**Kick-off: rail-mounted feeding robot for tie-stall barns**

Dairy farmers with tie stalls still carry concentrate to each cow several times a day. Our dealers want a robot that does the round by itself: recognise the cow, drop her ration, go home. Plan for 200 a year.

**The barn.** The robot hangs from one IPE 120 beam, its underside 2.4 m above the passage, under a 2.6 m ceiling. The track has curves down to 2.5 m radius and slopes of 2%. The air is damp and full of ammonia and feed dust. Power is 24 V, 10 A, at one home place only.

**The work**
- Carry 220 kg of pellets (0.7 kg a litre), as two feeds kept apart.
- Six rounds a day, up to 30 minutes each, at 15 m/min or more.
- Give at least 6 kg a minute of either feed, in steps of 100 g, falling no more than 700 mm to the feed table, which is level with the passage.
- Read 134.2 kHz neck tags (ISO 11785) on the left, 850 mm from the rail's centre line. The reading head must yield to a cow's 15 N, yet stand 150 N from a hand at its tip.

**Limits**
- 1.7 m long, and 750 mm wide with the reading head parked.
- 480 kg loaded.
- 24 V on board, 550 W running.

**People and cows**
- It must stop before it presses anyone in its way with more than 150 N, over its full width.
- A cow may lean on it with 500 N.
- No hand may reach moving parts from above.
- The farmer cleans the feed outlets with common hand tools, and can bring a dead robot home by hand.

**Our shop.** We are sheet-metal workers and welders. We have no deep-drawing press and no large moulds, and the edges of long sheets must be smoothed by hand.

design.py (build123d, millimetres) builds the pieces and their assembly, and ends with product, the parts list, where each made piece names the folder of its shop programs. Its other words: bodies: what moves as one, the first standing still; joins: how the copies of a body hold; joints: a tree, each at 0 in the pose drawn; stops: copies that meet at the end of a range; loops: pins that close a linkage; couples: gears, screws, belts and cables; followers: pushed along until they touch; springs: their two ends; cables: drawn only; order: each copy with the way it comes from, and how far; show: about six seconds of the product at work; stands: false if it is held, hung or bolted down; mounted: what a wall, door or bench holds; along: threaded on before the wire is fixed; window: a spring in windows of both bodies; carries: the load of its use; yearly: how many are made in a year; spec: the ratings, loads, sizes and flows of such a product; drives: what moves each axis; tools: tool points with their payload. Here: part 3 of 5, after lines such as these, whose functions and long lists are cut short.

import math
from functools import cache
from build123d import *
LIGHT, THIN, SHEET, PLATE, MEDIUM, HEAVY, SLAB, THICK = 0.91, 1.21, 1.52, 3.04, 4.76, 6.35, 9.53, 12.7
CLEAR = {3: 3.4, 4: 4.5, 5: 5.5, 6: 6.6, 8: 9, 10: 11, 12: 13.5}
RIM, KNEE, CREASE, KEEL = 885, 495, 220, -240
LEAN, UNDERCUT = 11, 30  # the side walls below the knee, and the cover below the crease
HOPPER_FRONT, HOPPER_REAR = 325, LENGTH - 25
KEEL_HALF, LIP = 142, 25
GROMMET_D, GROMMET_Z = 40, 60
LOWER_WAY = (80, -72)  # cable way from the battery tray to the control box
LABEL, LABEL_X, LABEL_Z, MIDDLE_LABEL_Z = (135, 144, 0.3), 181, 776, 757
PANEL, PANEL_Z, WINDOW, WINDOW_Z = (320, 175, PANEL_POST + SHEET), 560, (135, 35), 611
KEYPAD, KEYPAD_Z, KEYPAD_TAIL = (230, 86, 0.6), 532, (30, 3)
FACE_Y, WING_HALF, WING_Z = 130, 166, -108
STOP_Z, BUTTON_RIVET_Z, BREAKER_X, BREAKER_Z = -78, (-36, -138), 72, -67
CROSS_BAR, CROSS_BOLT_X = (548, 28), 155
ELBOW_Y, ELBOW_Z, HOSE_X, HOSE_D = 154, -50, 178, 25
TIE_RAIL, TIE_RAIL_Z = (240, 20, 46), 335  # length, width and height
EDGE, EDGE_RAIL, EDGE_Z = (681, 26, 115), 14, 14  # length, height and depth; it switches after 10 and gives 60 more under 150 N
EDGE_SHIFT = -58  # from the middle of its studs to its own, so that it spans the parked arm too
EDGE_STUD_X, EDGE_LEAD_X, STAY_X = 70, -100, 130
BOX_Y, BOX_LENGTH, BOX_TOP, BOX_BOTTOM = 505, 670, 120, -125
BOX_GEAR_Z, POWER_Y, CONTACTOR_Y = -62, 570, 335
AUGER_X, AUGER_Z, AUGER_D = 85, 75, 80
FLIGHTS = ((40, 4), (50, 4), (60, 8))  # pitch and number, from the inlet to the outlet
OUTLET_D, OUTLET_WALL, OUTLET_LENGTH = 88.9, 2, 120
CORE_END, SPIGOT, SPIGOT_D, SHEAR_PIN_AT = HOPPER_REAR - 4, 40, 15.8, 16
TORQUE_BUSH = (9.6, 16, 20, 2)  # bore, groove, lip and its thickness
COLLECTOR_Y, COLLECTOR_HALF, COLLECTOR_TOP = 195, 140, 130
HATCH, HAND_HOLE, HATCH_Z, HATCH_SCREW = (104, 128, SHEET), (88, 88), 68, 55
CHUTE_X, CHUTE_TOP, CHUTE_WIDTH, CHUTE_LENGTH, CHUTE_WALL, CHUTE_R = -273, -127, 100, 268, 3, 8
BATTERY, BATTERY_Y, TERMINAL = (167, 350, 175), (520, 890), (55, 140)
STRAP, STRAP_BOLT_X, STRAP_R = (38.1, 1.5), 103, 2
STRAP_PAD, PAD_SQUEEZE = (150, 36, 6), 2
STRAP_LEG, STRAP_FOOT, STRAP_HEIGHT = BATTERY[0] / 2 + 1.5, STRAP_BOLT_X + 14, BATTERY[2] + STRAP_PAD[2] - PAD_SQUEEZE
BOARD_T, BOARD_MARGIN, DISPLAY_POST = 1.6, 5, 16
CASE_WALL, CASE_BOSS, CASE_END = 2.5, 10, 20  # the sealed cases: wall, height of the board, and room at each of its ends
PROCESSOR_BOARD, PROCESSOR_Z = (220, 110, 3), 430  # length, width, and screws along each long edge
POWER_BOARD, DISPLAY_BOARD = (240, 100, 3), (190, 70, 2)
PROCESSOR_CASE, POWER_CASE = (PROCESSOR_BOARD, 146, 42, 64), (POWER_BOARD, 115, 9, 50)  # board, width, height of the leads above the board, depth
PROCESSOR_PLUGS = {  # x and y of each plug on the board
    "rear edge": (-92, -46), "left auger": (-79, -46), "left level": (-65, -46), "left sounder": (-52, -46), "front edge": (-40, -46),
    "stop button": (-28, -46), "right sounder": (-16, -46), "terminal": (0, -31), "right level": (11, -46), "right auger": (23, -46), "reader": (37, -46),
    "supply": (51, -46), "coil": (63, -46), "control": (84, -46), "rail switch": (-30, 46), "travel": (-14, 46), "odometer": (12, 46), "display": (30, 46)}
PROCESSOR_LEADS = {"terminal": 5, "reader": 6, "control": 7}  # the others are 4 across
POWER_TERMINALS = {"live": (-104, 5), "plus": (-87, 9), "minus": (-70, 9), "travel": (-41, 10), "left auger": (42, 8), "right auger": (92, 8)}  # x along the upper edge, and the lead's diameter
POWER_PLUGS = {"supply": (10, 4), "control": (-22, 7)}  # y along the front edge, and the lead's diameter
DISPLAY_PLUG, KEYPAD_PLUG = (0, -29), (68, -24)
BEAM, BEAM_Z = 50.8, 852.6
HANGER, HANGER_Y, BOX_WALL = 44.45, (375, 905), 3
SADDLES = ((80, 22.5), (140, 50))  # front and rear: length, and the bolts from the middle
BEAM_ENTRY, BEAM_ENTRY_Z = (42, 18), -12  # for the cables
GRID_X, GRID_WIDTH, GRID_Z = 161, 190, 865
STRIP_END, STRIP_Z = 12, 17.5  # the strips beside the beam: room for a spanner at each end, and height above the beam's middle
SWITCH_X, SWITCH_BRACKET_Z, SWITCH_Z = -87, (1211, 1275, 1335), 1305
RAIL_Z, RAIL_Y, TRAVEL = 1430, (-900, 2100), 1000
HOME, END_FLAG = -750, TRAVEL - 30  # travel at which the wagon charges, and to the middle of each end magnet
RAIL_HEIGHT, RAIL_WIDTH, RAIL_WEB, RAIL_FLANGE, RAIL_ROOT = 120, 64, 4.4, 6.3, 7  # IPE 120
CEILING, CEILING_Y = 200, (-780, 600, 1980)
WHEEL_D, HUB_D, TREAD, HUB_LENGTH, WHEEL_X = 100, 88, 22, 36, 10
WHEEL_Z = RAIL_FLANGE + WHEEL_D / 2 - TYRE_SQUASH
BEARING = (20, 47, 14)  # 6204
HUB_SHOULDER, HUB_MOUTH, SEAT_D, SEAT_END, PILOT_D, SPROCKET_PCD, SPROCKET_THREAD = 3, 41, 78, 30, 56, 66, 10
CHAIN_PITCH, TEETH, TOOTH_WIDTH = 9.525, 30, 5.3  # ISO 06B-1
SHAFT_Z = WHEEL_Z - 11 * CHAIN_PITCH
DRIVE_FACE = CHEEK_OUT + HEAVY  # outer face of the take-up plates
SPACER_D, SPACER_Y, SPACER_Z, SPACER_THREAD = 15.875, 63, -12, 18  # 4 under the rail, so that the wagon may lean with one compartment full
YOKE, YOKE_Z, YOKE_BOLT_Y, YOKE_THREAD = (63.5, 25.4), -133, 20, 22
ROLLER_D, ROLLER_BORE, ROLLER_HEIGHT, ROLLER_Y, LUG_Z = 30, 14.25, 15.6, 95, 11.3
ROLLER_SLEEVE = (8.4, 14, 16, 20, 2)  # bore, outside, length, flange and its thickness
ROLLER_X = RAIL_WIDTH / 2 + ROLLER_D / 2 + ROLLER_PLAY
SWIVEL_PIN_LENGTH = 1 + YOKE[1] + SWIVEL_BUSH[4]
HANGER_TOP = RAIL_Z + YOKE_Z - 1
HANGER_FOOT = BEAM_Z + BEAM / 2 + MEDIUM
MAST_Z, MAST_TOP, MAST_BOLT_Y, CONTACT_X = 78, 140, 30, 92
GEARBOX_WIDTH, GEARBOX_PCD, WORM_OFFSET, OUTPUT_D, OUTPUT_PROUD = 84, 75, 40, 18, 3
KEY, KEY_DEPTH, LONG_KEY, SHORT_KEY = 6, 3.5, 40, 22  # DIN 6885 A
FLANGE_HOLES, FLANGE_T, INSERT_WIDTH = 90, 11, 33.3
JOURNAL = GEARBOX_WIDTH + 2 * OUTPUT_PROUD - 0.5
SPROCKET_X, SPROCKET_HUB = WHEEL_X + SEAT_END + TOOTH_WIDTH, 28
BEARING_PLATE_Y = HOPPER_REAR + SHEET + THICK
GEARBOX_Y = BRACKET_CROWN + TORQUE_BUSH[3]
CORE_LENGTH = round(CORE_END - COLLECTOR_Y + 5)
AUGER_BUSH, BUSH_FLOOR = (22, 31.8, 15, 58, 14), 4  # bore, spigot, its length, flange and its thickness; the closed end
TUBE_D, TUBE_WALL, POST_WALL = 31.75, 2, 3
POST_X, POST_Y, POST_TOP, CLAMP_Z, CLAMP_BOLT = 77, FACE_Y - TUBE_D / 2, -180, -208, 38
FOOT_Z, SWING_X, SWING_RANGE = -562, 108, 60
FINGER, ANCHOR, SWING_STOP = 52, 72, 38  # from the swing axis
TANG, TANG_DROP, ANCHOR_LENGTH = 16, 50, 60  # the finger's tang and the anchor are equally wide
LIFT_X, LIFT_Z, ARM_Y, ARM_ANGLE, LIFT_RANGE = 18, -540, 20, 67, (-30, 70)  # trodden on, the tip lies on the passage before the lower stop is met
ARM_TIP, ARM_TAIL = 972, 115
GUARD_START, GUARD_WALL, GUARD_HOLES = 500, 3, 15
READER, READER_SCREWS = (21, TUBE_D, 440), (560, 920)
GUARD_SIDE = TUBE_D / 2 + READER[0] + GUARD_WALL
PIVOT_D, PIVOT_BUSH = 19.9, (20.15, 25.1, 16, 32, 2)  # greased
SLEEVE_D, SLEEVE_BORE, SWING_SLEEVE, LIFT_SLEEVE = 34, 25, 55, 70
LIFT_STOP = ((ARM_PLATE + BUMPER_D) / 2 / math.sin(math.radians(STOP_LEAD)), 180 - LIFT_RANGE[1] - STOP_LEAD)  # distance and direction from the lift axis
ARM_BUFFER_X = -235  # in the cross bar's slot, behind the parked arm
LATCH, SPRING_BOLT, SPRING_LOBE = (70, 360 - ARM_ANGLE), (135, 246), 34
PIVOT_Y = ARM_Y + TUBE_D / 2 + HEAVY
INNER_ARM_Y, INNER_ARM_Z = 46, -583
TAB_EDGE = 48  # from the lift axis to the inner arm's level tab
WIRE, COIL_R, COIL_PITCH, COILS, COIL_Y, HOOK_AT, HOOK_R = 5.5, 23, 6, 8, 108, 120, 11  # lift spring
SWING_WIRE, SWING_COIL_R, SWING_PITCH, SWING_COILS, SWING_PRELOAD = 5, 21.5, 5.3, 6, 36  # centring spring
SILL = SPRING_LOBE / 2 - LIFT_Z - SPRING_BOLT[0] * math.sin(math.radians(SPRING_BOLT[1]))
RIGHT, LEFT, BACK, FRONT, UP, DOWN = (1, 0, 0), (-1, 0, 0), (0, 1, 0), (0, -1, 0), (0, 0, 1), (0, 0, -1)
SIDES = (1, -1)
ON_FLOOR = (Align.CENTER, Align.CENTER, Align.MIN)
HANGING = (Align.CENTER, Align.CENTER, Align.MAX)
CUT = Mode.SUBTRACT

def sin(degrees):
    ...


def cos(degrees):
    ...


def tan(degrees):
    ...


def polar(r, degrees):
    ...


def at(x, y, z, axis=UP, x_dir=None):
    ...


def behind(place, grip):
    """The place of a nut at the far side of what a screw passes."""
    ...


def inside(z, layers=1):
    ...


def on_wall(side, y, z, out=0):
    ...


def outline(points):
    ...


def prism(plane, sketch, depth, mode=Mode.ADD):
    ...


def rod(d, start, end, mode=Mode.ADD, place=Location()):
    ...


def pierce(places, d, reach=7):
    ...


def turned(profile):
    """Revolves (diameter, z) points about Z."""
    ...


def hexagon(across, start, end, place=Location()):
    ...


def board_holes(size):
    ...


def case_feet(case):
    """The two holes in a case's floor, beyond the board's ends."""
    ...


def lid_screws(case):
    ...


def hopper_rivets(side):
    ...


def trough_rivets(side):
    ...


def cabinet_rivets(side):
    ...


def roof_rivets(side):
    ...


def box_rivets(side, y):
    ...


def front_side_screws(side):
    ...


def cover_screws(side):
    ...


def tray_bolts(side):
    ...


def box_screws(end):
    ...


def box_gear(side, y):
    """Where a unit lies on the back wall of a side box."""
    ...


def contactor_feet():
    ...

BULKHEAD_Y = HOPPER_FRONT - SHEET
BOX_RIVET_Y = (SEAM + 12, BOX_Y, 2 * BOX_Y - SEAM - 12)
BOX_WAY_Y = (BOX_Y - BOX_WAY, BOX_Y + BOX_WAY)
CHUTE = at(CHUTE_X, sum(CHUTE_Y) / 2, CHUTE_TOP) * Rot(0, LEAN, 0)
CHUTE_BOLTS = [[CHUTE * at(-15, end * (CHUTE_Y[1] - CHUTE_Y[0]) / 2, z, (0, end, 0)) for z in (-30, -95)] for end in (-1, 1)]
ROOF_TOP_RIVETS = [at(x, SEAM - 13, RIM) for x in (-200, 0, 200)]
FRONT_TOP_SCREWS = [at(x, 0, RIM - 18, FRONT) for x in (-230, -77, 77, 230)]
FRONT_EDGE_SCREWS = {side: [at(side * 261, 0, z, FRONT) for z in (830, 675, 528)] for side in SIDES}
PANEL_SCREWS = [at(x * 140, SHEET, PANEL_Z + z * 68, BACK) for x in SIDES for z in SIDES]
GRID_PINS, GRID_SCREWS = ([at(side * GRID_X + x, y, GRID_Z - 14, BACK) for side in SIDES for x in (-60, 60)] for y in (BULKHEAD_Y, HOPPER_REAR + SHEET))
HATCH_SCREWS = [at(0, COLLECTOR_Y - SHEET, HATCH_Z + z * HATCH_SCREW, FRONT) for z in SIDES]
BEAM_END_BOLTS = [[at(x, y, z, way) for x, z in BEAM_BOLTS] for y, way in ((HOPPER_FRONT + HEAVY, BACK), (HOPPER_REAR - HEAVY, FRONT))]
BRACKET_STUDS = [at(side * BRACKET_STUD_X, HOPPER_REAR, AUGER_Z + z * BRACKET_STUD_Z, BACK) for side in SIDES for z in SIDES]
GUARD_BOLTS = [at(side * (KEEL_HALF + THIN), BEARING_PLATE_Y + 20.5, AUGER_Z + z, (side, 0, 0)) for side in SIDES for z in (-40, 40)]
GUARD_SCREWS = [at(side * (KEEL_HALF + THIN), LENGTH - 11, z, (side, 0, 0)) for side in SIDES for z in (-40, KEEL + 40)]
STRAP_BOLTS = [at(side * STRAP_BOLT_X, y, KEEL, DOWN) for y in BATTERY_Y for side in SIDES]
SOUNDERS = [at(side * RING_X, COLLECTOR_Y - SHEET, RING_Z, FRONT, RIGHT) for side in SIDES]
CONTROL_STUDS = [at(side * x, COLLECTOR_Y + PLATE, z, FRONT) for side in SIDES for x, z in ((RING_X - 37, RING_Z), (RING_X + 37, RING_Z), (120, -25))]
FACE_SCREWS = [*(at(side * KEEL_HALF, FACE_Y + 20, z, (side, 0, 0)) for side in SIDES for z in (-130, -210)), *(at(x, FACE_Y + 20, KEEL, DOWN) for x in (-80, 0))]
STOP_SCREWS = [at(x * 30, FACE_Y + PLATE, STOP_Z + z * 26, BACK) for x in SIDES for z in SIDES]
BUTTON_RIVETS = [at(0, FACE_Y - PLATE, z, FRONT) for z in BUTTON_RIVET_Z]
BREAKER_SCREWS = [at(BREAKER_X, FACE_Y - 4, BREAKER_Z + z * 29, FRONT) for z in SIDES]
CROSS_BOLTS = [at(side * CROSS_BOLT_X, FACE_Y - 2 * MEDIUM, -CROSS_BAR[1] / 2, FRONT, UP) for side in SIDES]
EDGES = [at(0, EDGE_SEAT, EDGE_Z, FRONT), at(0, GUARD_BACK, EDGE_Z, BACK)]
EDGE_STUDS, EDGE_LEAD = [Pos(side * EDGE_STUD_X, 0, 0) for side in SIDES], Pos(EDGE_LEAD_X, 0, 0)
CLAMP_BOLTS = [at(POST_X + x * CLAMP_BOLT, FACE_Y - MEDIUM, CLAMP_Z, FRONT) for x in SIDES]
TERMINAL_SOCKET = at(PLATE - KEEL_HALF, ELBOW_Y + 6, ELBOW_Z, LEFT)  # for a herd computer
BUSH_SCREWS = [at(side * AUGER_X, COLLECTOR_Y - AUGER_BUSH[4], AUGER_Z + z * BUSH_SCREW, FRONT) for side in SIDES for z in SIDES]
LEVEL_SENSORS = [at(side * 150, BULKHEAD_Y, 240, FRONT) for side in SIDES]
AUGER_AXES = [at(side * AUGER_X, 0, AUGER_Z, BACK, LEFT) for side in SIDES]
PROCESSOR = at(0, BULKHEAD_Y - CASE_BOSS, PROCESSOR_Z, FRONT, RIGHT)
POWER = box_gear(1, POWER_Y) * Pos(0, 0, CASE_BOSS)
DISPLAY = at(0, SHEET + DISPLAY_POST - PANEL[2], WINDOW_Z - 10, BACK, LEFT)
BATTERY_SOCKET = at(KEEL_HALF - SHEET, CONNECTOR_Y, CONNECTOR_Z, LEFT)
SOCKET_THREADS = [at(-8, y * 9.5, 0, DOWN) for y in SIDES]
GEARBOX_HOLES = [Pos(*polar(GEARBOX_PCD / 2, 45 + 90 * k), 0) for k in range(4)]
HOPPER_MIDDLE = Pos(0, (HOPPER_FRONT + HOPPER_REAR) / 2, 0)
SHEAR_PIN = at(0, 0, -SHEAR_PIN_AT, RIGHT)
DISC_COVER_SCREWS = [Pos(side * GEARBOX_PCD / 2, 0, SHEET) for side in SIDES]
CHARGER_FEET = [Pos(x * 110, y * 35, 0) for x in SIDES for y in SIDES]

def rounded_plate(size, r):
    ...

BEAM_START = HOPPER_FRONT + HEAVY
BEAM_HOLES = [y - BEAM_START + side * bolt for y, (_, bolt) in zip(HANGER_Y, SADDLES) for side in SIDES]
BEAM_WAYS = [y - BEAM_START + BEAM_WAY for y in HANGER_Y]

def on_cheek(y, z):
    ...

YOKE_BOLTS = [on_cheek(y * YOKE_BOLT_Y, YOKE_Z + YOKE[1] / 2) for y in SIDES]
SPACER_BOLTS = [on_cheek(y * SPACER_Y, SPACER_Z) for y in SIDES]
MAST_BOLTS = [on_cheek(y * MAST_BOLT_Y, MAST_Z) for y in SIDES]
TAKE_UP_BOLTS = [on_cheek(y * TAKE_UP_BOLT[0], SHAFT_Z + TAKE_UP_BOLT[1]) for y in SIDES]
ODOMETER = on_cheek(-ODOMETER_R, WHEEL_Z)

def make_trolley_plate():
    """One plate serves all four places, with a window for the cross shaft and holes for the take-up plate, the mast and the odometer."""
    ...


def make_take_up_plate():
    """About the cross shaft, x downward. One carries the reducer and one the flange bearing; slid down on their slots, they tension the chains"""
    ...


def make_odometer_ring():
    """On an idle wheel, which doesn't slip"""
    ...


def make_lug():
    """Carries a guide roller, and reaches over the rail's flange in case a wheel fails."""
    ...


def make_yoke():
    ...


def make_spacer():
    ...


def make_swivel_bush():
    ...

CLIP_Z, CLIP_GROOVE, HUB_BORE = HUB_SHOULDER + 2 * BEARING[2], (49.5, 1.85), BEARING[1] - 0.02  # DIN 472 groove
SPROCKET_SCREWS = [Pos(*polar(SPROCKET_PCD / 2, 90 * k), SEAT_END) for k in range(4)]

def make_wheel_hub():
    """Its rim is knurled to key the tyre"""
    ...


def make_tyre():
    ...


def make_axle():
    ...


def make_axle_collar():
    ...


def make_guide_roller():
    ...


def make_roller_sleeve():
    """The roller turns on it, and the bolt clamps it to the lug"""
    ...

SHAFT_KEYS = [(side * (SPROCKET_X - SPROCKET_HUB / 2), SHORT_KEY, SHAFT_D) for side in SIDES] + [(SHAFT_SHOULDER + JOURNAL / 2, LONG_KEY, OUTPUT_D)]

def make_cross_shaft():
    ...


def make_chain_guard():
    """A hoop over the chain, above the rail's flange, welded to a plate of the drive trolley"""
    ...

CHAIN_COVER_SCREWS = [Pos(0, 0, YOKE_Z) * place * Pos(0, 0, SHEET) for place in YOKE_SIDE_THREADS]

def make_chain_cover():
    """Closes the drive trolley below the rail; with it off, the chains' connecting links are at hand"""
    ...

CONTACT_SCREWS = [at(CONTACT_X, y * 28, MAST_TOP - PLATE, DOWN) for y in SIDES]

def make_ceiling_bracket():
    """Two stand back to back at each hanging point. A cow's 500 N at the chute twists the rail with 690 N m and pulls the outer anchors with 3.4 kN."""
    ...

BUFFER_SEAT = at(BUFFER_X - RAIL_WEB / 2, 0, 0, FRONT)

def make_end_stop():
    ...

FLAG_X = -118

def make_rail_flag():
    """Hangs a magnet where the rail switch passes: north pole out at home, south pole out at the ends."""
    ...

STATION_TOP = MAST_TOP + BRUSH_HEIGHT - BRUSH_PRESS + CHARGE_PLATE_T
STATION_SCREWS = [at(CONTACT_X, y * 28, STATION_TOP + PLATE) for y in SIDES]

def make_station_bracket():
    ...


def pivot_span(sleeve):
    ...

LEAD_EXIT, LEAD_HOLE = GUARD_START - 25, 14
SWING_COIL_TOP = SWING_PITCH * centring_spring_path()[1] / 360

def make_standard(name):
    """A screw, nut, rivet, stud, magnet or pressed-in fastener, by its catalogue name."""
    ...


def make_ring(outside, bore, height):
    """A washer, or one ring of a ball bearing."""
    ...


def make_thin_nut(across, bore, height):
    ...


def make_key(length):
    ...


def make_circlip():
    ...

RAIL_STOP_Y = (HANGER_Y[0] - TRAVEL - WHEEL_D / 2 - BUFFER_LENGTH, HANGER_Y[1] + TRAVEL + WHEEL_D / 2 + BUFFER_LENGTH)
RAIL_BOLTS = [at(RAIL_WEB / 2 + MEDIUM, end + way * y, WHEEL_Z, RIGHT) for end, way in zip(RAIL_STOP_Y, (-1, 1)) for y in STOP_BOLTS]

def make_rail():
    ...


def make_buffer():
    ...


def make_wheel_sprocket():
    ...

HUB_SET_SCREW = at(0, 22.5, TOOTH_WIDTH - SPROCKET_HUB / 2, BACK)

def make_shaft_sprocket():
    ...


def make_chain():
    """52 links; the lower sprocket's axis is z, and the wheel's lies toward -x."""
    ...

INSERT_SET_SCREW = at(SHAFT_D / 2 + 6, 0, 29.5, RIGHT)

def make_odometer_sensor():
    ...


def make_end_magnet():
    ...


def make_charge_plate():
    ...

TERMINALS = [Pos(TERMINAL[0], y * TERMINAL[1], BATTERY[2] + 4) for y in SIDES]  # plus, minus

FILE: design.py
def case_entries(case):
    """Where each lead passes the case's wall, and its diameter."""
    board, width, leads, _ = case
    z = CASE_BOSS + leads
    if case == PROCESSOR_CASE:
        return [(at(x, math.copysign(width / 2, y), z, BACK), PROCESSOR_LEADS.get(name, 4)) for name, (x, y) in PROCESSOR_PLUGS.items()]
    return [(at(x, width / 2, z, BACK), d) for x, d in POWER_TERMINALS.values()] + [(at(-board[0] / 2 - CASE_END, y, z, LEFT), d) for y, d in POWER_PLUGS.values()]


def case_half(case, outside, room):
    """Base or lid between two heights, with its corner posts. They part through the entries, so that the leads are laid in with their plugs on."""
    length, width = case[0][0] + 2 * (CASE_END + CASE_WALL), case[1]
    for inset, (start, end), mode in ((0, outside, Mode.ADD), (CASE_WALL, room, CUT)):
        with BuildSketch(Plane.XY.offset(start)) as plan:
            RectangleRounded(length - 2 * inset, width - 2 * inset, 6 - inset)
        extrude(plan.sketch, end - start, mode=mode)
    for post in lid_screws(case):
        rod(12, *outside, place=Pos(post.position.X, post.position.Y, 0))
    for place, d in case_entries(case):
        pierce([place], d + 0.4, CASE_WALL + 0.5)


@cache
def make_case(case):
    split = CASE_BOSS + case[2]
    with BuildPart() as base:
        case_half(case, (0, split), (CASE_WALL, split))
        for hole in board_holes(case[0]):
            rod(7, CASE_WALL, CASE_BOSS, place=hole)
            rod(3, CASE_WALL, CASE_BOSS, CUT, hole)
        pierce(lid_screws(case), 4, 12)
        pierce(case_feet(case), CLEAR[5])
    return base.part


LID_GRIP = 6


@cache
def make_case_lid(case):
    split, depth = CASE_BOSS + case[2], case[3]
    with BuildPart() as lid:
        case_half(case, (split, depth), (split, depth - CASE_WALL))
        for post in lid_screws(case):
            rod(CLEAR[4], 0, LID_GRIP, CUT, post)
            rod(9, LID_GRIP, depth, CUT, post)
    return lid.part


@cache
def make_keypad():
    """White like its panel: sixteen keys for rations and for driving by hand, and the start key."""
    return rounded_plate(KEYPAD, 4)


@cache
def make_contactor():
    with BuildPart() as contactor:
        Box(116, 24, 2, align=ON_FLOOR)
        Box(76, 40, 40, align=ON_FLOOR)
        for x in (-26, -2):
            rod(10, 0, 8, place=at(x, 20, 24, BACK))
        pierce([Pos(x, 0, 0) for x in (-50, 50)], CLEAR[5])
    return contactor.part


@cache
def make_charger():
    with BuildPart() as charger:
        Box(236, 90, 2, align=ON_FLOOR)
        Box(196, 100, 55, align=ON_FLOOR)
        with GridLocations(0, 14, 1, 7):
            Box(196, 3, 65, align=ON_FLOOR)
        pierce(CHARGER_FEET, CLEAR[5])
    return charger.part


STOP_BOX = (80, 72, 26)


@cache
def make_stop_box():
    with BuildPart() as box:
        with BuildSketch():
            RectangleRounded(*STOP_BOX[:2], 6)
        extrude(amount=STOP_BOX[2])
        fillet(box.edges().group_by(Axis.Z)[-1], 3)
        rod(22, -30, 0)
        rod(16.2, 8, STOP_BOX[2], CUT)
        pierce([Pos(x * 30, y * 26, 0) for x in SIDES for y in SIDES], 4, 12)
    return box.part


@cache
def make_stop_button():
    with BuildPart() as button:
        rod(16, 13, 36)
        rod(40, 36, 50)
        fillet(button.edges().sort_by(Axis.Z)[-1], 8)
    return button.part


@cache
def make_breaker():
    with BuildPart() as breaker:
        with BuildSketch():
            RectangleRounded(32, 70, 3)
        extrude(amount=4)
        Box(23.6, 43.6, 36, align=HANGING)
        prism(Plane((-9, 0, 0), BACK, RIGHT), outline([(-18, 4), (18, 4), (18, 12), (0, 7), (-18, 6)]), 18)
        pierce([Pos(0, y * 29, 0) for y in SIDES], CLEAR[3])
    return breaker.part


@cache
def make_sounder():
    with BuildPart() as sounder:
        with BuildSketch():
            SlotCenterToCenter(74, 16)
        extrude(amount=2)
        rod(52, 0, 24)
        rod(8, 20, 24, CUT)
        pierce([Pos(x * 37, 0, 0) for x in SIDES], CLEAR[6])
    return sounder.part


@cache
def make_terminal_socket():
    with BuildPart() as socket:
        rod(16, -10, 0)
        hexagon(20, 0, 4)
        rod(15, 4, 16)
    return socket.part


EDGE_SLEEVE = 10  # moulded round the lead


@cache
def make_safety_edge():
    """A hollow rubber profile in an aluminium rail, with the contact strip in its nose."""
    length, height, depth = EDGE
    with BuildPart() as edge:
        with Locations((EDGE_SHIFT, 0, 0)):
            Box(length - 2, height - 2, depth, align=ON_FLOOR)
        fillet(edge.edges().group_by(Axis.Z)[-1], 10)
        with Locations((EDGE_SHIFT, 0, 0)):
            Box(length, height, EDGE_RAIL, align=ON_FLOOR)
        for stud in EDGE_STUDS:
            rod(6, -15, 0, place=stud)
        rod(7.6, -EDGE_SLEEVE, 0, place=EDGE_LEAD)
    return edge.part


@cache
def make_display():
    with BuildPart() as display:
        Box(146, 43, 13.6, align=HANGING)
    return display.part


ELBOW_X, ELBOW_R, ELBOW_DROP = KEEL_HALF - PLATE, 24, 44


@cache
def make_elbow():
    """The thread points to -z, and the hose leaves along x."""
    reach = HOSE_X - ELBOW_X
    with BuildPart() as elbow:
        with BuildLine() as path:
            FilletPolyline((0, 0, 0), (0, 0, reach), (ELBOW_DROP, 0, reach), radius=ELBOW_R)
        with BuildSketch():
            Circle(14.5)
            Circle(10, mode=CUT)
        sweep(path=path.line)
        rod(25, -10, 0)
        hexagon(30, 0, 5)
        rod(20, -10, 5, CUT)
        rod(HOSE_D + 0.4, -12, 0, CUT, at(ELBOW_DROP, 0, reach, RIGHT))
    return elbow.part


@cache
def make_tube_end(bore, wall=TUBE_WALL, d=TUBE_D):
    """A soft plug for a tube's end, or with a bore the sleeve that grips the hose."""
    shank = d - 2 * wall + 0.6
    with BuildPart() as plug:
        turned([(bore, -14), (shank - 1, -14), (shank, -12), (shank, 0), (d, 0), (d, 2), (d - 2, 3), (bore, 3)])
    return plug.part


@cache
def make_reader():
    with BuildPart() as reader:
        with BuildSketch():
            RectangleRounded(*READER[:2], 3)
        extrude(amount=READER[2])
        pierce([at(READER[0] / 2, 0, z - READER_START, RIGHT) for z in READER_SCREWS], 5, READER[0])
    return reader.part


READER_START = GUARD_START + 24
LATCH_STROKE, LATCH_NOSE, LATCH_THREAD = 8, 0.5, 26


@cache
def make_latch_body():
    with BuildPart() as body:
        rod(16, 0, 40)
        hexagon(19, LATCH_THREAD, LATCH_THREAD + 8)
        rod(8.06, 0, 40, CUT)
        rod(11.2, 10, 14 + LATCH_STROKE, CUT)
    return body.part

@cache
def make_latch_pin():
    with BuildPart() as pin:
        turned([(0, -LATCH_STROKE), (7, -LATCH_STROKE), (8, 0.5 - LATCH_STROKE), (8, 10), (11, 10), (11, 14), (8, 14), (8, 40), (18, 40), (18, 48), (31, 53), (31, 58), (25, 61), (0, 61)])
    return pin.part


# ---------------------------------------------------------------- where each copy stands

BODY = Pos(0, 0, SILL)
RAIL = BODY * Pos(0, 0, RAIL_Z)
TROLLEYS = [RAIL * Pos(0, y, 0) for y in HANGER_Y]
CHEEKS = [trolley * Rot(0, 0, turn) for trolley in TROLLEYS for turn in (0, 180)]  # front right, front left, rear right, rear left
WHEELS = [cheek * at(WHEEL_X, 0, WHEEL_Z, RIGHT, DOWN) for cheek in CHEEKS]
ROLLERS = [cheek * Pos(ROLLER_X, y * ROLLER_Y, LUG_Z - ROLLER_SLEEVE[2]) for cheek in CHEEKS for y in SIDES]
SHAFT = TROLLEYS[1] * at(0, 0, SHAFT_Z, RIGHT, DOWN)
SHAFT_SPROCKETS = [SHAFT * Rot(0, turn, 0) * Pos(0, 0, SPROCKET_X - TOOTH_WIDTH) for turn in (0, 180)]
AUGERS = [BODY * axis for axis in AUGER_AXES]
CORES = [auger * Pos(0, 0, CORE_END) for auger in AUGERS]
GEARBOXES = [SHAFT * Pos(0, 0, DRIVE_FACE), *(auger * Pos(0, 0, GEARBOX_Y) for auger in AUGERS)]  # travel, right auger, left auger
GEARMOTORS = [*GEARBOXES[:2], GEARBOXES[2] * Pos(0, 0, GEARBOX_WIDTH) * Rot(0, 180, 0)]
PULSE_SENSORS = [box * Pos(0, 0, GEARBOX_WIDTH) * Rot(0, 0, turn) for box, turn in zip(GEARBOXES, (45, -45, -135))]
TAKE_UPS = [cheek * on_cheek(0, SHAFT_Z) for cheek in CHEEKS[2:]]
FLANGE_BEARINGS = [TAKE_UPS[1] * Pos(0, 0, HEAVY), *(auger * Pos(0, 0, BEARING_PLATE_Y) for auger in AUGERS)]
HANGERS = [BODY * Pos(0, y, 0) for y in HANGER_Y]
HANGER_BOLTS = [hanger * at(BEAM / 2 + 0.25 + MEDIUM, y * bolt, BEAM_Z, RIGHT) for hanger, (_, bolt) in zip(HANGERS, SADDLES) for y in SIDES]
RAIL_SWITCH = HANGERS[0] * at(SWITCH_X, 0, SWITCH_Z, LEFT, FRONT)
END_STOPS = [RAIL * Pos(0, y, WHEEL_Z) * Rot(0, 0, turn) * Rot(0, flip, 0) * Pos(RAIL_WEB / 2, 0, 0) for y, turn in zip(RAIL_STOP_Y, (180, 0)) for flip in (0, 180)]
FLAGS = [RAIL * Pos(0, HANGER_Y[0] + y, 0) for y in (HOME, -END_FLAG, END_FLAG)]
MAGNETS = [flag * at(FLAG_X, 0, SWITCH_Z - RAIL_Z, RIGHT) for flag in FLAGS]
STATION = RAIL * Pos(0, HANGER_Y[1] + HOME, 0)
COLLECTOR = CHEEKS[2] * Pos(CONTACT_X, 0, MAST_TOP)
DISC_COVER = PULSE_SENSORS[0] * Rot(0, 0, 90)
BATTERIES = [BODY * Pos(0, y, KEEL + SHEET + THIN) for y in BATTERY_Y]
BATTERY_POLES = [battery * terminal for battery in BATTERIES for terminal in reversed(TERMINALS)]  # from the front: minus, the link's two ends, plus
CASES = [(BODY * board * Pos(0, 0, -CASE_BOSS), case) for board, case in ((PROCESSOR, PROCESSOR_CASE), (POWER, POWER_CASE))]
ARM_BUFFER = BODY * at(ARM_BUFFER_X, FACE_Y - MEDIUM, -CROSS_BAR[1] / 2, FRONT)
BOXES = [BODY * Pos(0, BOX_Y, 0) * Rot(0, 0, turn) for turn in (0, 180)]
CHARGER = BODY * box_gear(-1, BOX_Y)
ELBOW = BODY * at(ELBOW_X, ELBOW_Y, ELBOW_Z, RIGHT, DOWN)
STOP_BASE = BODY * at(0, FACE_Y, STOP_Z, FRONT)
CLAMP = BODY * at(POST_X, FACE_Y, CLAMP_Z, FRONT)
FOOT = BODY * Pos(SWING_X, POST_Y, FOOT_Z - SLAB)
SWING = FOOT * Rot(180, 0, 0)
LIFT = BODY * at(LIFT_X, PIVOT_Y, LIFT_Z, BACK)
PIVOTS = ((SWING, SWING_SLEEVE), (LIFT, LIFT_SLEEVE))
SLEEVE_START = PIVOT_BUSH[4] + 0.05
ARM = BODY * at(LIFT_X, ARM_Y, LIFT_Z, (-cos(ARM_ANGLE), 0, sin(ARM_ANGLE)), (-sin(ARM_ANGLE), 0, -cos(ARM_ANGLE)))
ARM_CHEEK = BODY * at(LIFT_X, INNER_ARM_Y, LIFT_Z, FRONT)
STOP_SCREWS_ON_ARM = [FOOT * at(0, SWING_STOP, 0, DOWN), ARM_CHEEK * Pos(*polar(*LIFT_STOP), 0)]
SPRING_BOLT_PLACE = ARM_CHEEK * Pos(*polar(*SPRING_BOLT), 0)
LATCH_PLACE = ARM_CHEEK * Pos(*polar(*LATCH), LATCH_NOSE) * Rot(180, 0, 0)
SWING_COIL = BODY * Pos(SWING_X, POST_Y, INNER_ARM_Z - MEDIUM - 2 - SWING_WIRE / 2 - SWING_COIL_TOP)
COIL = BODY * at(LIFT_X, COIL_Y, LIFT_Z, FRONT)
TIE_Z, HANGER_TIE_Z = -345, (1020, 1120)


def on_body(*lists):
    return [BODY * place for places in lists for place in places]


def both(places):
    return on_body(places(1), places(-1))


def flights(kind):
    """Each flight ends where the one before it begins."""
    start = 4 + sum(pitch * count for pitch, count in FLIGHTS[:kind])
    pitch, count = FLIGHTS[kind]
    return [core * Pos(0, 0, -start - pitch * (k + 1)) * Rot(0, 0, 180) for core in CORES for k in range(count)]


def on_board(board, size, z):
    return [BODY * board * hole * Pos(0, 0, z) for hole in board_holes(size)]


PLACES = {
    # Rail
    "Rail": [RAIL],
    "Ceiling bracket": [RAIL * Pos(0, y, 0) * Rot(0, 0, turn) for y in CEILING_Y for turn in (0, 180)],
    "End stop": END_STOPS,
    "Buffer": [stop * BUFFER_SEAT for stop in END_STOPS],
    "Buffer nut": [behind(stop * BUFFER_SEAT, MEDIUM) for stop in END_STOPS],
    "End stop bolt": [RAIL * p for p in RAIL_BOLTS],
    "End stop nut": [behind(RAIL * p, RAIL_WEB + 2 * MEDIUM) for p in RAIL_BOLTS],
    "Rail flag": FLAGS,
    "Flag magnet": MAGNETS[:1],
    "End magnet": MAGNETS[1:],
    "Station bracket": [STATION],
    "Charge plate": [STATION * Pos(CONTACT_X, 0, STATION_TOP)],
    "Station screw": [STATION * p for p in STATION_SCREWS],
    # Trolleys
    "Trolley plate": CHEEKS,
    "Lug": [cheek * Pos(0, 0, LUG_Z + HEAVY / 2) * Rot(turn, 0, 0) for cheek in CHEEKS for turn in (0, 180)],
    "Guide roller": [roller * Pos(0, 0, 0.05) for roller in ROLLERS],
    "Roller sleeve": [behind(roller, 0) for roller in ROLLERS],
    "Roller bolt": [behind(roller, ROLLER_SLEEVE[4]) for roller in ROLLERS],
    "Roller nut": [roller * Pos(0, 0, ROLLER_SLEEVE[2] + HEAVY) for roller in ROLLERS],
    "Yoke": [trolley * Pos(0, 0, YOKE_Z) for trolley in TROLLEYS],
    "Swivel bush": [trolley * Pos(0, 0, YOKE_Z + YOKE[1]) for trolley in TROLLEYS],
    "Yoke bolt": [cheek * p for cheek in CHEEKS for p in YOKE_BOLTS],
    "Spacer": [trolley * at(0, y * SPACER_Y, SPACER_Z, RIGHT) for trolley in TROLLEYS for y in SIDES],
    "Spacer bolt": [cheek * p for cheek in CHEEKS for p in SPACER_BOLTS],
    "Wheel hub": WHEELS,
    "Tyre": WHEELS,
    "Bearing outer ring": [wheel * Pos(0, 0, HUB_SHOULDER + k * BEARING[2]) for wheel in WHEELS for k in (0, 1)],
    "Bearing inner ring": [wheel * Pos(0, 0, HUB_SHOULDER + k * BEARING[2]) for wheel in WHEELS for k in (0, 1)],
    "Circlip": [wheel * Pos(0, 0, CLIP_Z + 0.05) for wheel in WHEELS],
    "Axle": [wheel * Pos(0, 0, HUB_SHOULDER) for wheel in WHEELS],
    "Axle collar": [wheel * Pos(0, 0, CLIP_Z) for wheel in WHEELS],
    "Axle washer": [cheek * on_cheek(0, WHEEL_Z) for cheek in CHEEKS],
    "Axle nut": [cheek * on_cheek(0, WHEEL_Z) * Pos(0, 0, 3) for cheek in CHEEKS],
    "Odometer ring": [WHEELS[1] * Pos(0, 0, SEAT_END)],
    "Ring screw": [WHEELS[1] * p * Pos(0, 0, PLATE) for p in SPROCKET_SCREWS],
    "Odometer sensor": [CHEEKS[1] * ODOMETER],
    "Odometer nut": [behind(CHEEKS[1] * ODOMETER, HEAVY)],
    # Travel drive
    "Wheel sprocket": [wheel * Pos(0, 0, SEAT_END) for wheel in WHEELS[2:]],
    "Sprocket screw": [wheel * p * Pos(0, 0, TOOTH_WIDTH) for wheel in WHEELS[2:] for p in SPROCKET_SCREWS],
    "Cross shaft": [SHAFT],
    "Sprocket key": [SHAFT * Pos(0, seat / 2 - KEY_DEPTH, z) for z, _, seat in SHAFT_KEYS[:2]],
    "Shaft sprocket": SHAFT_SPROCKETS,
    "Sprocket set screw": [sprocket * HUB_SET_SCREW for sprocket in SHAFT_SPROCKETS],
    "Chain": [sprocket * Pos(0, 0, TOOTH_WIDTH / 2) for sprocket in (SHAFT_SPROCKETS[0], SHAFT * Pos(0, 0, -SPROCKET_X))],
    "Take-up plate": TAKE_UPS,
    "Take-up washer": [cheek * p * Pos(0, 0, HEAVY) for cheek in CHEEKS[2:] for p in TAKE_UP_BOLTS],
    "Take-up bolt": [cheek * p * Pos(0, 0, HEAVY + 1.6) for cheek in CHEEKS[2:] for p in TAKE_UP_BOLTS],
    "Chain guard": CHEEKS[2:],
    "Chain cover": CHEEKS[2:],
    "Chain cover screw": [TROLLEYS[1] * p for p in CHAIN_COVER_SCREWS],
    "Disc cover": [DISC_COVER],
    "Disc cover screw": [DISC_COVER * p for p in DISC_COVER_SCREWS],
    "Bearing stud": [FLANGE_BEARINGS[0] * Pos(0, y * FLANGE_HOLES / 2, -HEAVY) for y in SIDES],
    "Bearing nut": [FLANGE_BEARINGS[0] * Pos(0, y * FLANGE_HOLES / 2, FLANGE_T + 2) for y in SIDES],
    "Travel motor": GEARMOTORS[:1],
    "Travel motor output": GEARMOTORS[:1],
    "Contact mast": CHEEKS[2:3],
    "Mast screw": [CHEEKS[2] * p * Pos(0, 0, PLATE) for p in MAST_BOLTS],
    "Current collector": [COLLECTOR],
    "Collector brush": [COLLECTOR],
    "Collector screw": [CHEEKS[2] * p for p in CONTACT_SCREWS],
    # Shared by the three drives
    "Reducer screw": [behind(GEARBOXES[0] * p, HEAVY) for p in GEARBOX_HOLES],
    "Reducer key": [box * Pos(0, OUTPUT_D / 2 - KEY_DEPTH, JOURNAL / 2 - OUTPUT_PROUD) for box in GEARBOXES],
    "Pulse disc": [box * Pos(0, 0, GEARBOX_WIDTH + OUTPUT_PROUD) for box in GEARBOXES],
    "Disc screw": [box * Pos(0, 0, GEARBOX_WIDTH + OUTPUT_PROUD + PLATE) for box in GEARBOXES],
    "Pulse sensor": PULSE_SENSORS,
    "Sensor screw": [sensor * Pos(GEARBOX_PCD / 2, 0, 11) for sensor in PULSE_SENSORS],
    "Bearing housing": FLANGE_BEARINGS,
    "Bearing insert": FLANGE_BEARINGS,
    "Insert set screw": [bearing * INSERT_SET_SCREW for bearing in FLANGE_BEARINGS],
    "Bearing washer": [bearing * Pos(0, y * FLANGE_HOLES / 2, FLANGE_T) for bearing in FLANGE_BEARINGS for y in SIDES],
    # Hangers and beam
    "Hanger tube": [hanger * Pos(0, 0, HANGER_FOOT) for hanger in HANGERS],
    "Saddle": [HANGERS[0] * Pos(0, 0, BEAM_Z)],
    "Rear saddle": [HANGERS[1] * Pos(0, 0, BEAM_Z)],
    "Gusset": [HANGERS[1] * at(side * HANGER / 2, 0, HANGER_FOOT, (side, 0, 0), (0, side, 0)) for side in SIDES],
    "Swivel pin": [hanger * Pos(0, 0, HANGER_TOP) for hanger in HANGERS],
    "Thrust washer": [hanger * Pos(0, 0, HANGER_TOP + SWIVEL_PIN_LENGTH) for hanger in HANGERS],
    "Swivel nut": [hanger * Pos(0, 0, HANGER_TOP + SWIVEL_PIN_LENGTH + 3) for hanger in HANGERS],
    "Hanger bolt": HANGER_BOLTS,
    "Hanger nut": [behind(p, BEAM + 0.5 + 2 * MEDIUM) for p in HANGER_BOLTS],
    "Hanger tie": [HANGERS[1] * Pos(0, 6, z) * Rot(0, 0, 90) for z in HANGER_TIE_Z],
    "Switch bracket": [HANGERS[0] * Pos(0, 0, SWITCH_Z)],
    "Rail switch": [RAIL_SWITCH],
    "Switch screw": [RAIL_SWITCH * Pos(0, y * 20, 12) for y in SIDES],
    "Beam": [BODY * at(0, BEAM_START, BEAM_Z, BACK, LEFT)],
    "Beam sleeve": [BODY * at(-BEAM / 2, BEAM_START + y, BEAM_Z, RIGHT) for y in BEAM_HOLES],
    "Beam strip": [BODY * Pos(0, BEAM_START, BEAM_Z + STRIP_Z) * Rot(0, turn, 0) for turn in (0, 180)],
    "Entry grommet": [BODY * at(0, BULKHEAD_Y, BEAM_Z + BEAM_ENTRY_Z, FRONT)],
    "Beam grommet": [BODY * Pos(0, BEAM_START + y, BEAM_Z + BEAM / 2) for y in BEAM_WAYS],
    "Beam end": [BODY * at(0, HOPPER_FRONT, BEAM_Z, BACK, LEFT), BODY * at(0, HOPPER_REAR, BEAM_Z, FRONT)],
    "Beam bolt": on_body(*BEAM_END_BOLTS),
    "Beam nut": [behind(p, HEAVY + SHEET) for p in on_body(*BEAM_END_BOLTS)],
    # Hopper
    "Right wall": [BODY],
    "Left wall": [BODY],
    "Bulkhead": [BODY],
    "Rear wall": [BODY],
    "Knee patch": [BODY * Pos(side * inside(KNEE), y, KNEE + SHEET * tan(LEAN / 2)) * Rot(0, 0, 90 - 90 * side) for y in (HOPPER_FRONT + PLATE / 2, HOPPER_REAR - PLATE / 2) for side in SIDES],
    "Trough": [BODY * HOPPER_MIDDLE * Rot(0, 0, turn) for turn in (0, 180)],
    "Partition": [BODY * HOPPER_MIDDLE],
    "Wedge": [BODY * HOPPER_MIDDLE * Pos(side * AUGER_X, 0, AUGER_Z + 125) for side in SIDES],
    "Grid": [BODY * HOPPER_MIDDLE * Pos(side * GRID_X, 0, GRID_Z) for side in SIDES],
    "Grid pin": on_body(GRID_PINS),
    "Grid screw": on_body(GRID_SCREWS),
    "Tie rail": [BODY * Pos(0, BULKHEAD_Y, TIE_RAIL_Z)],
    "Hopper rivet": both(hopper_rivets) + both(trough_rivets),
    "Level sensor": on_body(LEVEL_SENSORS),
    "Level sensor nut": [behind(p, SHEET) for p in on_body(LEVEL_SENSORS)],
    "Outlet tube": [auger * Pos(0, 0, HOPPER_FRONT - OUTLET_LENGTH / 2) for auger in AUGERS],
    "Collector front": [BODY],
    "Collector floor": [BODY],
    "Collector roof": [BODY],
    "Hatch": [BODY * at(0, COLLECTOR_Y, HATCH_Z, FRONT)],
    "Hatch screw": on_body(HATCH_SCREWS),
    "Hatch nut": [behind(p, SHEET + PLATE) for p in on_body(HATCH_SCREWS)],
    "Chute": [BODY * CHUTE],
    "Chute washer": on_body(*CHUTE_BOLTS),
    "Chute screw": [p * Pos(0, 0, 1.6) for p in on_body(*CHUTE_BOLTS)],
    "Chute nut": [behind(BODY * p, CHUTE_WALL + wall) for row, wall in zip(CHUTE_BOLTS, (PLATE, SHEET)) for p in row],
    # Dosers
    "Auger core": CORES,
    "Inlet flight": flights(0),
    "Middle flight": flights(1),
    "Outlet flight": flights(2),
    "Auger stub": CORES,
    "Core plug": [behind(core, CORE_LENGTH) for core in CORES],
    "Shear pin": [core * SHEAR_PIN * Pos(0, 0, -10) for core in CORES],
    "Auger bush": [BODY * at(side * AUGER_X, COLLECTOR_Y, AUGER_Z, FRONT) for side in SIDES],
    "Bush screw": on_body(BUSH_SCREWS),
    "Bush nut": [behind(p, AUGER_BUSH[4] + PLATE) for p in on_body(BUSH_SCREWS)],
    "Bearing plate": [BODY * at(0, HOPPER_REAR + SHEET, AUGER_Z, BACK)],
    "Shaft seal": [bearing * Pos(0, 0, -THICK) for bearing in FLANGE_BEARINGS[1:]],
    "Bearing bolt": [bearing * Pos(0, y * FLANGE_HOLES / 2, FLANGE_T + 2) for bearing in FLANGE_BEARINGS[1:] for y in SIDES],
    "Motor bracket": [BODY],
    "Bracket stud": on_body(BRACKET_STUDS),
    "Bracket nut": [p * Pos(0, 0, SHEET + THICK + PLATE) for p in on_body(BRACKET_STUDS)],
    "Auger motor": GEARMOTORS[1:],
    "Auger motor output": GEARMOTORS[1:],
    "Torque screw": [behind(box * p, 0) for box in GEARBOXES[1:] for p in GEARBOX_HOLES],
    "Torque bush": [box * p * Pos(0, 0, -TORQUE_BUSH[3]) for box in GEARBOXES[1:] for p in GEARBOX_HOLES],
    "Motor guard": [BODY],
    "Guard bolt": on_body(GUARD_BOLTS),
    "Guard nut": [behind(p, THIN + PLATE) for p in on_body(GUARD_BOLTS)],
    "Guard screw": on_body(GUARD_SCREWS),
    "Safety edge": on_body(EDGES),
    "Edge nut": [behind(BODY * edge * stud, wall) for edge, wall in zip(EDGES, (MEDIUM, THIN)) for stud in EDGE_STUDS],
    # Batteries and side boxes
    "Battery tray": [BODY],
    "Tray bolt": both(tray_bolts),
    "Tray nut": [behind(p, 2 * SHEET) for p in both(tray_bolts)],
    "Battery sled": [BODY * Pos(0, 0, KEEL + SHEET)],
    "Battery": BATTERIES,
    "Battery strap": BATTERIES,
    "Strap pad": [battery * Pos(0, 0, STRAP_HEIGHT - STRAP_PAD[2]) for battery in BATTERIES],
    "Strap bolt": on_body(STRAP_BOLTS),
    "Strap nut": [behind(p, SHEET + THIN + STRAP[1]) for p in on_body(STRAP_BOLTS)],
    "Main fuse": BATTERY_POLES[3:],
    "Fuse bolt": [BATTERY_POLES[3] * Pos(0, 0, 10)],
    "Terminal bolt": BATTERY_POLES[:3],
    "Battery socket": [BODY * BATTERY_SOCKET],
    "Battery plug": [BODY * BATTERY_SOCKET],
    "Connector screw": [BODY * BATTERY_SOCKET * p * Pos(0, 0, SHEET) for p in SOCKET_THREADS],
    "Power box base": BOXES[:1],
    "Charger box base": BOXES[1:],
    "Box cover": BOXES,
    "Box screw": [box * p for box in BOXES for end in (-1, 1) for p in box_screws(end)],
    "Long box rivet": both(lambda side: box_rivets(side, BOX_RIVET_Y[0])),
    "Box rivet": both(lambda side: [p for y in BOX_RIVET_Y[1:] for p in box_rivets(side, y)]),
    "Box grommet": both(lambda side: [on_wall(side, y, GROMMET_Z, SHEET) for y in BOX_WAY_Y]),
    "Power board": [BODY * POWER],
    "Contactor": [BODY * box_gear(1, CONTACTOR_Y)],
    "Charger": [CHARGER],
    "Box stud": [p * Pos(0, 0, -SHEET) for p in on_body(contactor_feet()) + [CHARGER * foot for foot in CHARGER_FEET]],
    "Box nut": [p * Pos(0, 0, 2) for p in on_body(contactor_feet()) + [CHARGER * foot for foot in CHARGER_FEET]],
    # Cabinet
    "Right cabinet side": [BODY],
    "Left cabinet side": [BODY],
    "Cabinet roof": [BODY],
    "Cabinet rivet": both(cabinet_rivets) + both(roof_rivets) + on_body(ROOF_TOP_RIVETS),
    "Cabinet front": [BODY],
    "Front screw": on_body(FRONT_TOP_SCREWS, *FRONT_EDGE_SCREWS.values()) + both(front_side_screws),
    "Lower cover": [BODY],
    "Cover screw": both(cover_screws),
    "Yellow warning plate": [BODY * at(-LABEL_X, 0, LABEL_Z, FRONT)],
    "Red warning plate": [BODY * at(0, 0, MIDDLE_LABEL_Z, FRONT), BODY * at(LABEL_X, 0, LABEL_Z, FRONT)],
    "Display panel": [BODY],
    "Window": [BODY * at(0, SHEET - PANEL[2], WINDOW_Z, BACK)],
    "Keypad": [BODY * at(0, -PANEL[2], KEYPAD_Z, FRONT)],
    "Panel post": [p * Pos(0, 0, -PANEL[2]) for p in on_body(PANEL_SCREWS)],
    "Display post": [*on_board(DISPLAY, DISPLAY_BOARD, -DISPLAY_POST), BODY * DISPLAY * Pos(DISPLAY_PLUG[0], DISPLAY_PLUG[1] + 8, -DISPLAY_POST)],  # the last backs the plug
    "Panel screw": on_body(PANEL_SCREWS),
    "Display board": [BODY * DISPLAY],
    "Display": [BODY * DISPLAY * Pos(0, 10, 0)],
    "Processor board": [BODY * PROCESSOR],
    "Processor case": [CASES[0][0]],
    "Processor lid": [CASES[0][0]],
    "Power case": [CASES[1][0]],
    "Power lid": [CASES[1][0]],
    "Case stud": [place * foot * Pos(0, 0, -SHEET) for place, case in CASES for foot in case_feet(case)],
    "Case nut": [place * foot * Pos(0, 0, CASE_WALL) for place, case in CASES for foot in case_feet(case)],
    "Lid screw": [place * post * Pos(0, 0, LID_GRIP) for place, case in CASES for post in lid_screws(case)],
    "Board screw": on_board(PROCESSOR, PROCESSOR_BOARD, BOARD_T) + on_board(POWER, POWER_BOARD, BOARD_T) + on_board(DISPLAY, DISPLAY_BOARD, BOARD_T),
    # Control box
    "Control box": [BODY],
    "Control stud": on_body(CONTROL_STUDS),
    "Control nut": [p * Pos(0, 0, PLATE + SHEET + 2 * (k % 3 < 2)) for k, p in enumerate(on_body(CONTROL_STUDS))],
    "Sounder": on_body(SOUNDERS),
    "Bulkhead grommet": [BODY * at(LOWER_WAY[0], HOPPER_FRONT, LOWER_WAY[1], BACK)],
    "Control grommet": [BODY * at(LOWER_WAY[0], COLLECTOR_Y - SHEET, LOWER_WAY[1], FRONT)],
    "Elbow": [ELBOW],
    "Elbow nut": [behind(ELBOW, SHEET)],
    "Terminal socket": [BODY * TERMINAL_SOCKET],
    "Socket nut": [behind(BODY * TERMINAL_SOCKET, SHEET)],
    "Control face": [BODY],
    "Nut plate": [CLAMP * Pos(0, 0, -PLATE - SLAB)],
    "Face screw": on_body(FACE_SCREWS),
    "Button guard": [STOP_BASE],
    "Button guard rivet": on_body(BUTTON_RIVETS),
    "Stop box": [STOP_BASE * Pos(0, 0, PLATE)],
    "Stop button": [STOP_BASE * Pos(0, 0, PLATE)],
    "Stop box screw": on_body(STOP_SCREWS),
    "Breaker": [BODY * at(BREAKER_X, FACE_Y, BREAKER_Z, FRONT)],
    "Breaker screw": on_body(BREAKER_SCREWS),
    "Cross bar": [BODY * at(0, FACE_Y, -CROSS_BAR[1] / 2, FRONT)],
    "Cross bar bolt": on_body(CROSS_BOLTS),
    "Cross bar nut": [behind(p, 2 * MEDIUM + PLATE) for p in on_body(CROSS_BOLTS)],
    "Edge bow": [BODY],
    "Edge lead bush": [BODY * at(EDGE_LEAD_X, FACE_Y - MEDIUM, -CROSS_BAR[1] / 2, FRONT)],
    "Arm buffer": [ARM_BUFFER],
    "Arm buffer nut": [behind(ARM_BUFFER, MEDIUM)],
    # Reader arm
    "Post clamp": [CLAMP],
    "Clamp bolt": on_body(CLAMP_BOLTS),
    "Post bolt": [CLAMP * Pos(0, 0, TUBE_D + MEDIUM)],
    "Post": [BODY * Pos(POST_X, POST_Y, FOOT_Z)],
    "Post plug": [BODY * Pos(POST_X, POST_Y, POST_TOP)],
    "Hose tie": [BODY * Pos(POST_X + HOSE_D / 2, POST_Y, TIE_Z)],
    "Foot": [FOOT],
    "Swing pin": [SWING],
    "Lift pin": [LIFT],
    "Swing sleeve": [SWING * Pos(0, 0, SLEEVE_START)],
    "Lift sleeve": [LIFT * Pos(0, 0, SLEEVE_START)],
    "Pivot bush": [pivot * end for pivot, sleeve in PIVOTS for end in (Pos(0, 0, SLEEVE_START) * Rot(180, 0, 0), Pos(0, 0, SLEEVE_START + sleeve))],
    "Pivot washer": [pivot * Pos(0, 0, pivot_span(sleeve)) for pivot, sleeve in PIVOTS],
    "Pivot nut": [pivot * Pos(0, 0, pivot_span(sleeve) + 4) for pivot, sleeve in PIVOTS],
    "Inner arm": [BODY * Pos(LIFT_X, INNER_ARM_Y, LIFT_Z)],
    "Arm rib": [BODY * Pos(LIFT_X + TAB_EDGE, INNER_ARM_Y + HEAVY, INNER_ARM_Z)],
    "Finger": [BODY * Pos(SWING_X, POST_Y, INNER_ARM_Z)],
    "Stop screw": STOP_SCREWS_ON_ARM,
    "Stop nut": [behind(p, grip) for p, grip in zip(STOP_SCREWS_ON_ARM, (SLAB, HEAVY))],
    "Bumper": [p * Pos(0, 0, 1) for p in STOP_SCREWS_ON_ARM],
    "Anchor sleeve": [FOOT * at(0, ANCHOR, 0, DOWN)],
    "Anchor bolt": [FOOT * at(0, ANCHOR, -ANCHOR_LENGTH, DOWN)],
    "Anchor nut": [FOOT * Pos(0, ANCHOR, SLAB)],
    "Centring spring": [SWING_COIL],
    "Spring bolt": [SPRING_BOLT_PLACE],
    "Spring bolt nut": [behind(SPRING_BOLT_PLACE, HEAVY)],
    "Lift spring": [COIL],
    "Latch body": [LATCH_PLACE],
    "Latch pin": [LATCH_PLACE],
    "Latch nut": [LATCH_PLACE * Pos(0, 0, LATCH_NOSE + HEAVY)],
    "Arm plate": [ARM * at(0, -TUBE_D / 2, 0, FRONT)],
    "Arm tube": [ARM],
    "Reader guard": [ARM],
    "Reader": [ARM * Pos((TUBE_D + READER[0]) / 2, 0, READER_START)],
    "Reader screw": [ARM * at(GUARD_SIDE, 0, z, RIGHT) for z in READER_SCREWS],
    "Tube screw": [ARM * at(-TUBE_D / 2 - GUARD_WALL, 0, z, LEFT) for z in READER_SCREWS],
    "Lead bush": [ARM * at(TUBE_D / 2, 0, LEAD_EXIT, RIGHT)],
    "Tip plug": [ARM * Pos(0, 0, ARM_TIP)],
    "Hose sleeve": [ARM * at(0, 0, -ARM_TAIL, DOWN)],
}

# Every screw that ends in a tapped hole goes in with a medium-strength thread locker.
STEEL_STANDARD = {
    "End stop bolt": "ISO4017 M10x30", "End stop nut": "ISO7040 M10", "Flag magnet": "MAGNET 20x5", "Station screw": "ISO4017 M5x10",
    "Yoke bolt": "ISO4017 M10x25", "Spacer bolt": "ISO4017 M8x20", "Axle nut": "ISO7040 M16", "Sprocket screw": "ISO7380 M5x12",
    "Sprocket set screw": "ISO4026 M6x10", "Mast screw": "ISO4017 M6x10", "Collector screw": "ISO7380 M5x10", "Reducer screw": "ISO7380 M6x16",
    "Sensor screw": "ISO4017 M6x20", "Insert set screw": "ISO4026 M6x6", "Bearing bolt": "ISO4017 M10x25",
    "Bearing nut": "ISO7040 M10", "Buffer nut": "ISO7040 M8", "Roller bolt": "ISO4017 M8x35", "Roller nut": "ISO7040 M8",
    "Chain cover screw": "ISO7380 M5x10", "Disc cover screw": "ISO7380 M6x12", "Clamp bolt": "ISO4017 M8x16",
    "Swivel nut": "ISO7040 M16", "Hanger bolt": "ISO4017 M12x80", "Hanger nut": "ISO7040 M12", "Switch screw": "ISO7045 M3x16",
    "Beam bolt": "ISO4017 M8x20", "Beam nut": "ISO7040 M8", "Panel screw": "ISO7045 M4x10",
    "Board screw": "ISO7045 M3x8", "Post bolt": "ISO4017 M8x50", "Pivot nut": "ISO7040 M12", "Stop screw": "ISO4762 M10x25",
    "Stop nut": "ISO7040 M10", "Ring screw": "ISO7380 M5x10", "Take-up bolt": "ISO4017 M8x16", "Anchor bolt": "ISO4017 M10x90", "Tube screw": "ISO7380 M5x45",
    "Anchor nut": "ISO7040 M10", "Arm buffer nut": "ISO7040 M8", "Spring bolt": "ISO4017 M10x80", "Spring bolt nut": "ISO7040 M10", "Reader screw": "ISO7380 M5x10"}
STAINLESS_STANDARD = {
    "Grid screw": "TAPPING 4.2x9.5", "Hopper rivet": "RIVET 4x3.04", "Chute screw": "ISO7380 M6x16", "Chute nut": "CLINCH M6",
    "Bush screw": "ISO7380 M5x20", "Bush nut": "CLINCH M5", "Bracket stud": "STUD M6x30", "Bracket nut": "ISO7040 M6",
    "Torque screw": "ISO4762 M6x10", "Guard bolt": "ISO7380 M5x8", "Guard screw": "TAPPING 4.2x9.5", "Tray bolt": "ISO4017 M6x10",
    "Tray nut": "CLINCH M6", "Strap bolt": "ISO4017 M6x10", "Strap nut": "CLINCH M6", "Fuse bolt": "ISO4017 M6x20",
    "Terminal bolt": "ISO4017 M6x10", "Box screw": "TAPPING 4.2x9.5", "Long box rivet": "RIVET 4x4.56", "Box rivet": "RIVET 4x3.04",
    "Box stud": "STUD M5x12", "Box nut": "ISO7040 M5", "Cabinet rivet": "RIVET 4x3.04", "Front screw": "TAPPING 4.2x9.5",
    "Cover screw": "TAPPING 4.2x9.5", "Button guard rivet": "RIVET 4x6.08", "Control stud": "STUD M6x16", "Control nut": "ISO7040 M6",
    "Face screw": "TAPPING 4.2x9.5", "Stop box screw": "ISO7045 M4x16", "Breaker screw": "ISO7045 M3x8", "Cross bar bolt": "ISO4017 M8x25",
    "Cross bar nut": "ISO7040 M8", "Guard nut": "CLINCH M5", "Grid pin": "STUD M5x16", "Hatch screw": "ISO7380 M5x8", "Hatch nut": "CLINCH M5",
    "Edge nut": "ISO7040 M6", "Connector screw": "ISO7045 M4x10", "Case stud": "STUD M5x12", "Case nut": "ISO7040 M5", "Lid screw": "ISO7045 M4x16"}
STANDARD = STEEL_STANDARD | STAINLESS_STANDARD

if __name__ == "__main__":
    assembly = Compound(children=[
        PLACES["Rail"][0] * make_rail(),  # Rail-1
        *[place * make_ceiling_bracket() for place in PLACES["Ceiling bracket"]],  # Ceiling bracket
        *[place * make_end_stop() for place in PLACES["End stop"]],  # End stop
        *[place * make_buffer() for place in PLACES["Buffer"]],  # Buffer
        *[place * make_standard(STANDARD["Buffer nut"]) for place in PLACES["Buffer nut"]],  # Buffer nut
        *[place * make_standard(STANDARD["End stop bolt"]) for place in PLACES["End stop bolt"]],  # End stop bolt
        *[place * make_standard(STANDARD["End stop nut"]) for place in PLACES["End stop nut"]],  # End stop nut
        *[place * make_rail_flag() for place in PLACES["Rail flag"]],  # Rail flag
        PLACES["Flag magnet"][0] * make_standard(STANDARD["Flag magnet"]),  # Flag magnet-1
        *[place * make_end_magnet() for place in PLACES["End magnet"]],  # End magnet
        PLACES["Station bracket"][0] * make_station_bracket(),  # Station bracket-1
        PLACES["Charge plate"][0] * make_charge_plate(),  # Charge plate-1
        *[place * make_standard(STANDARD["Station screw"]) for place in PLACES["Station screw"]],  # Station screw
        *[place * make_trolley_plate() for place in PLACES["Trolley plate"]],  # Trolley plate
        *[place * make_lug() for place in PLACES["Lug"]],  # Lug
        *[place * make_guide_roller() for place in PLACES["Guide roller"]],  # Guide roller
        *[place * make_roller_sleeve() for place in PLACES["Roller sleeve"]],  # Roller sleeve
        *[place * make_standard(STANDARD["Roller bolt"]) for place in PLACES["Roller bolt"]],  # Roller bolt
        *[place * make_standard(STANDARD["Roller nut"]) for place in PLACES["Roller nut"]],  # Roller nut
        *[place * make_yoke() for place in PLACES["Yoke"]],  # Yoke
        *[place * make_swivel_bush() for place in PLACES["Swivel bush"]],  # Swivel bush
        *[place * make_standard(STANDARD["Yoke bolt"]) for place in PLACES["Yoke bolt"]],  # Yoke bolt
        *[place * make_spacer() for place in PLACES["Spacer"]],  # Spacer
        *[place * make_standard(STANDARD["Spacer bolt"]) for place in PLACES["Spacer bolt"]],  # Spacer bolt
        *[place * make_wheel_hub() for place in PLACES["Wheel hub"]],  # Wheel hub
        *[place * make_tyre() for place in PLACES["Tyre"]],  # Tyre
        *[place * make_ring(BEARING[1], 29.2, BEARING[2]) for place in PLACES["Bearing outer ring"]],  # Bearing outer ring
        *[place * make_ring(28.6, BEARING[0], BEARING[2]) for place in PLACES["Bearing inner ring"]],  # Bearing inner ring
        *[place * make_circlip() for place in PLACES["Circlip"]],  # Circlip
        *[place * make_axle() for place in PLACES["Axle"]],  # Axle
        *[place * make_axle_collar() for place in PLACES["Axle collar"]],  # Axle collar
        *[place * make_ring(30, 17, 3) for place in PLACES["Axle washer"]],  # Axle washer
        *[place * make_standard(STANDARD["Axle nut"]) for place in PLACES["Axle nut"]],  # Axle nut
        PLACES["Odometer ring"][0] * make_odometer_ring(),  # Odometer ring-1
        *[place * make_standard(STANDARD["Ring screw"]) for place in PLACES["Ring screw"]],  # Ring screw
        PLACES["Odometer sensor"][0] * make_odometer_sensor(),  # Odometer sensor-1
        PLACES["Odometer nut"][0] * make_thin_nut(13, 8, 4),  # Odometer nut-1
        *[place * make_wheel_sprocket() for place in PLACES["Wheel sprocket"]],  # Wheel sprocket
        *[place * make_standard(STANDARD["Sprocket screw"]) for place in PLACES["Sprocket screw"]],  # Sprocket screw
        PLACES["Cross shaft"][0] * make_cross_shaft(),  # Cross shaft-1
        *[place * make_key(SHORT_KEY) for place in PLACES["Sprocket key"]],  # Sprocket key
        *[place * make_shaft_sprocket() for place in PLACES["Shaft sprocket"]],  # Shaft sprocket
        *[place * make_standard(STANDARD["Sprocket set screw"]) for place in PLACES["Sprocket set screw"]],  # Sprocket set screw
        *[place * make_chain() for place in PLACES["Chain"]],  # Chain
        *[place * make_take_up_plate() for place in PLACES["Take-up plate"]],  # Take-up plate
        *[place * make_ring(16, 8.4, 1.6) for place in PLACES["Take-up washer"]],  # Take-up washer
        *[place * make_standard(STANDARD["Take-up bolt"]) for place in PLACES["Take-up bolt"]],  # Take-up bolt
        *[place * make_chain_guard() for place in PLACES["Chain guard"]],  # Chain guard
        *[place * make_chain_cover() for place in PLACES["Chain cover"]],  # Chain cover
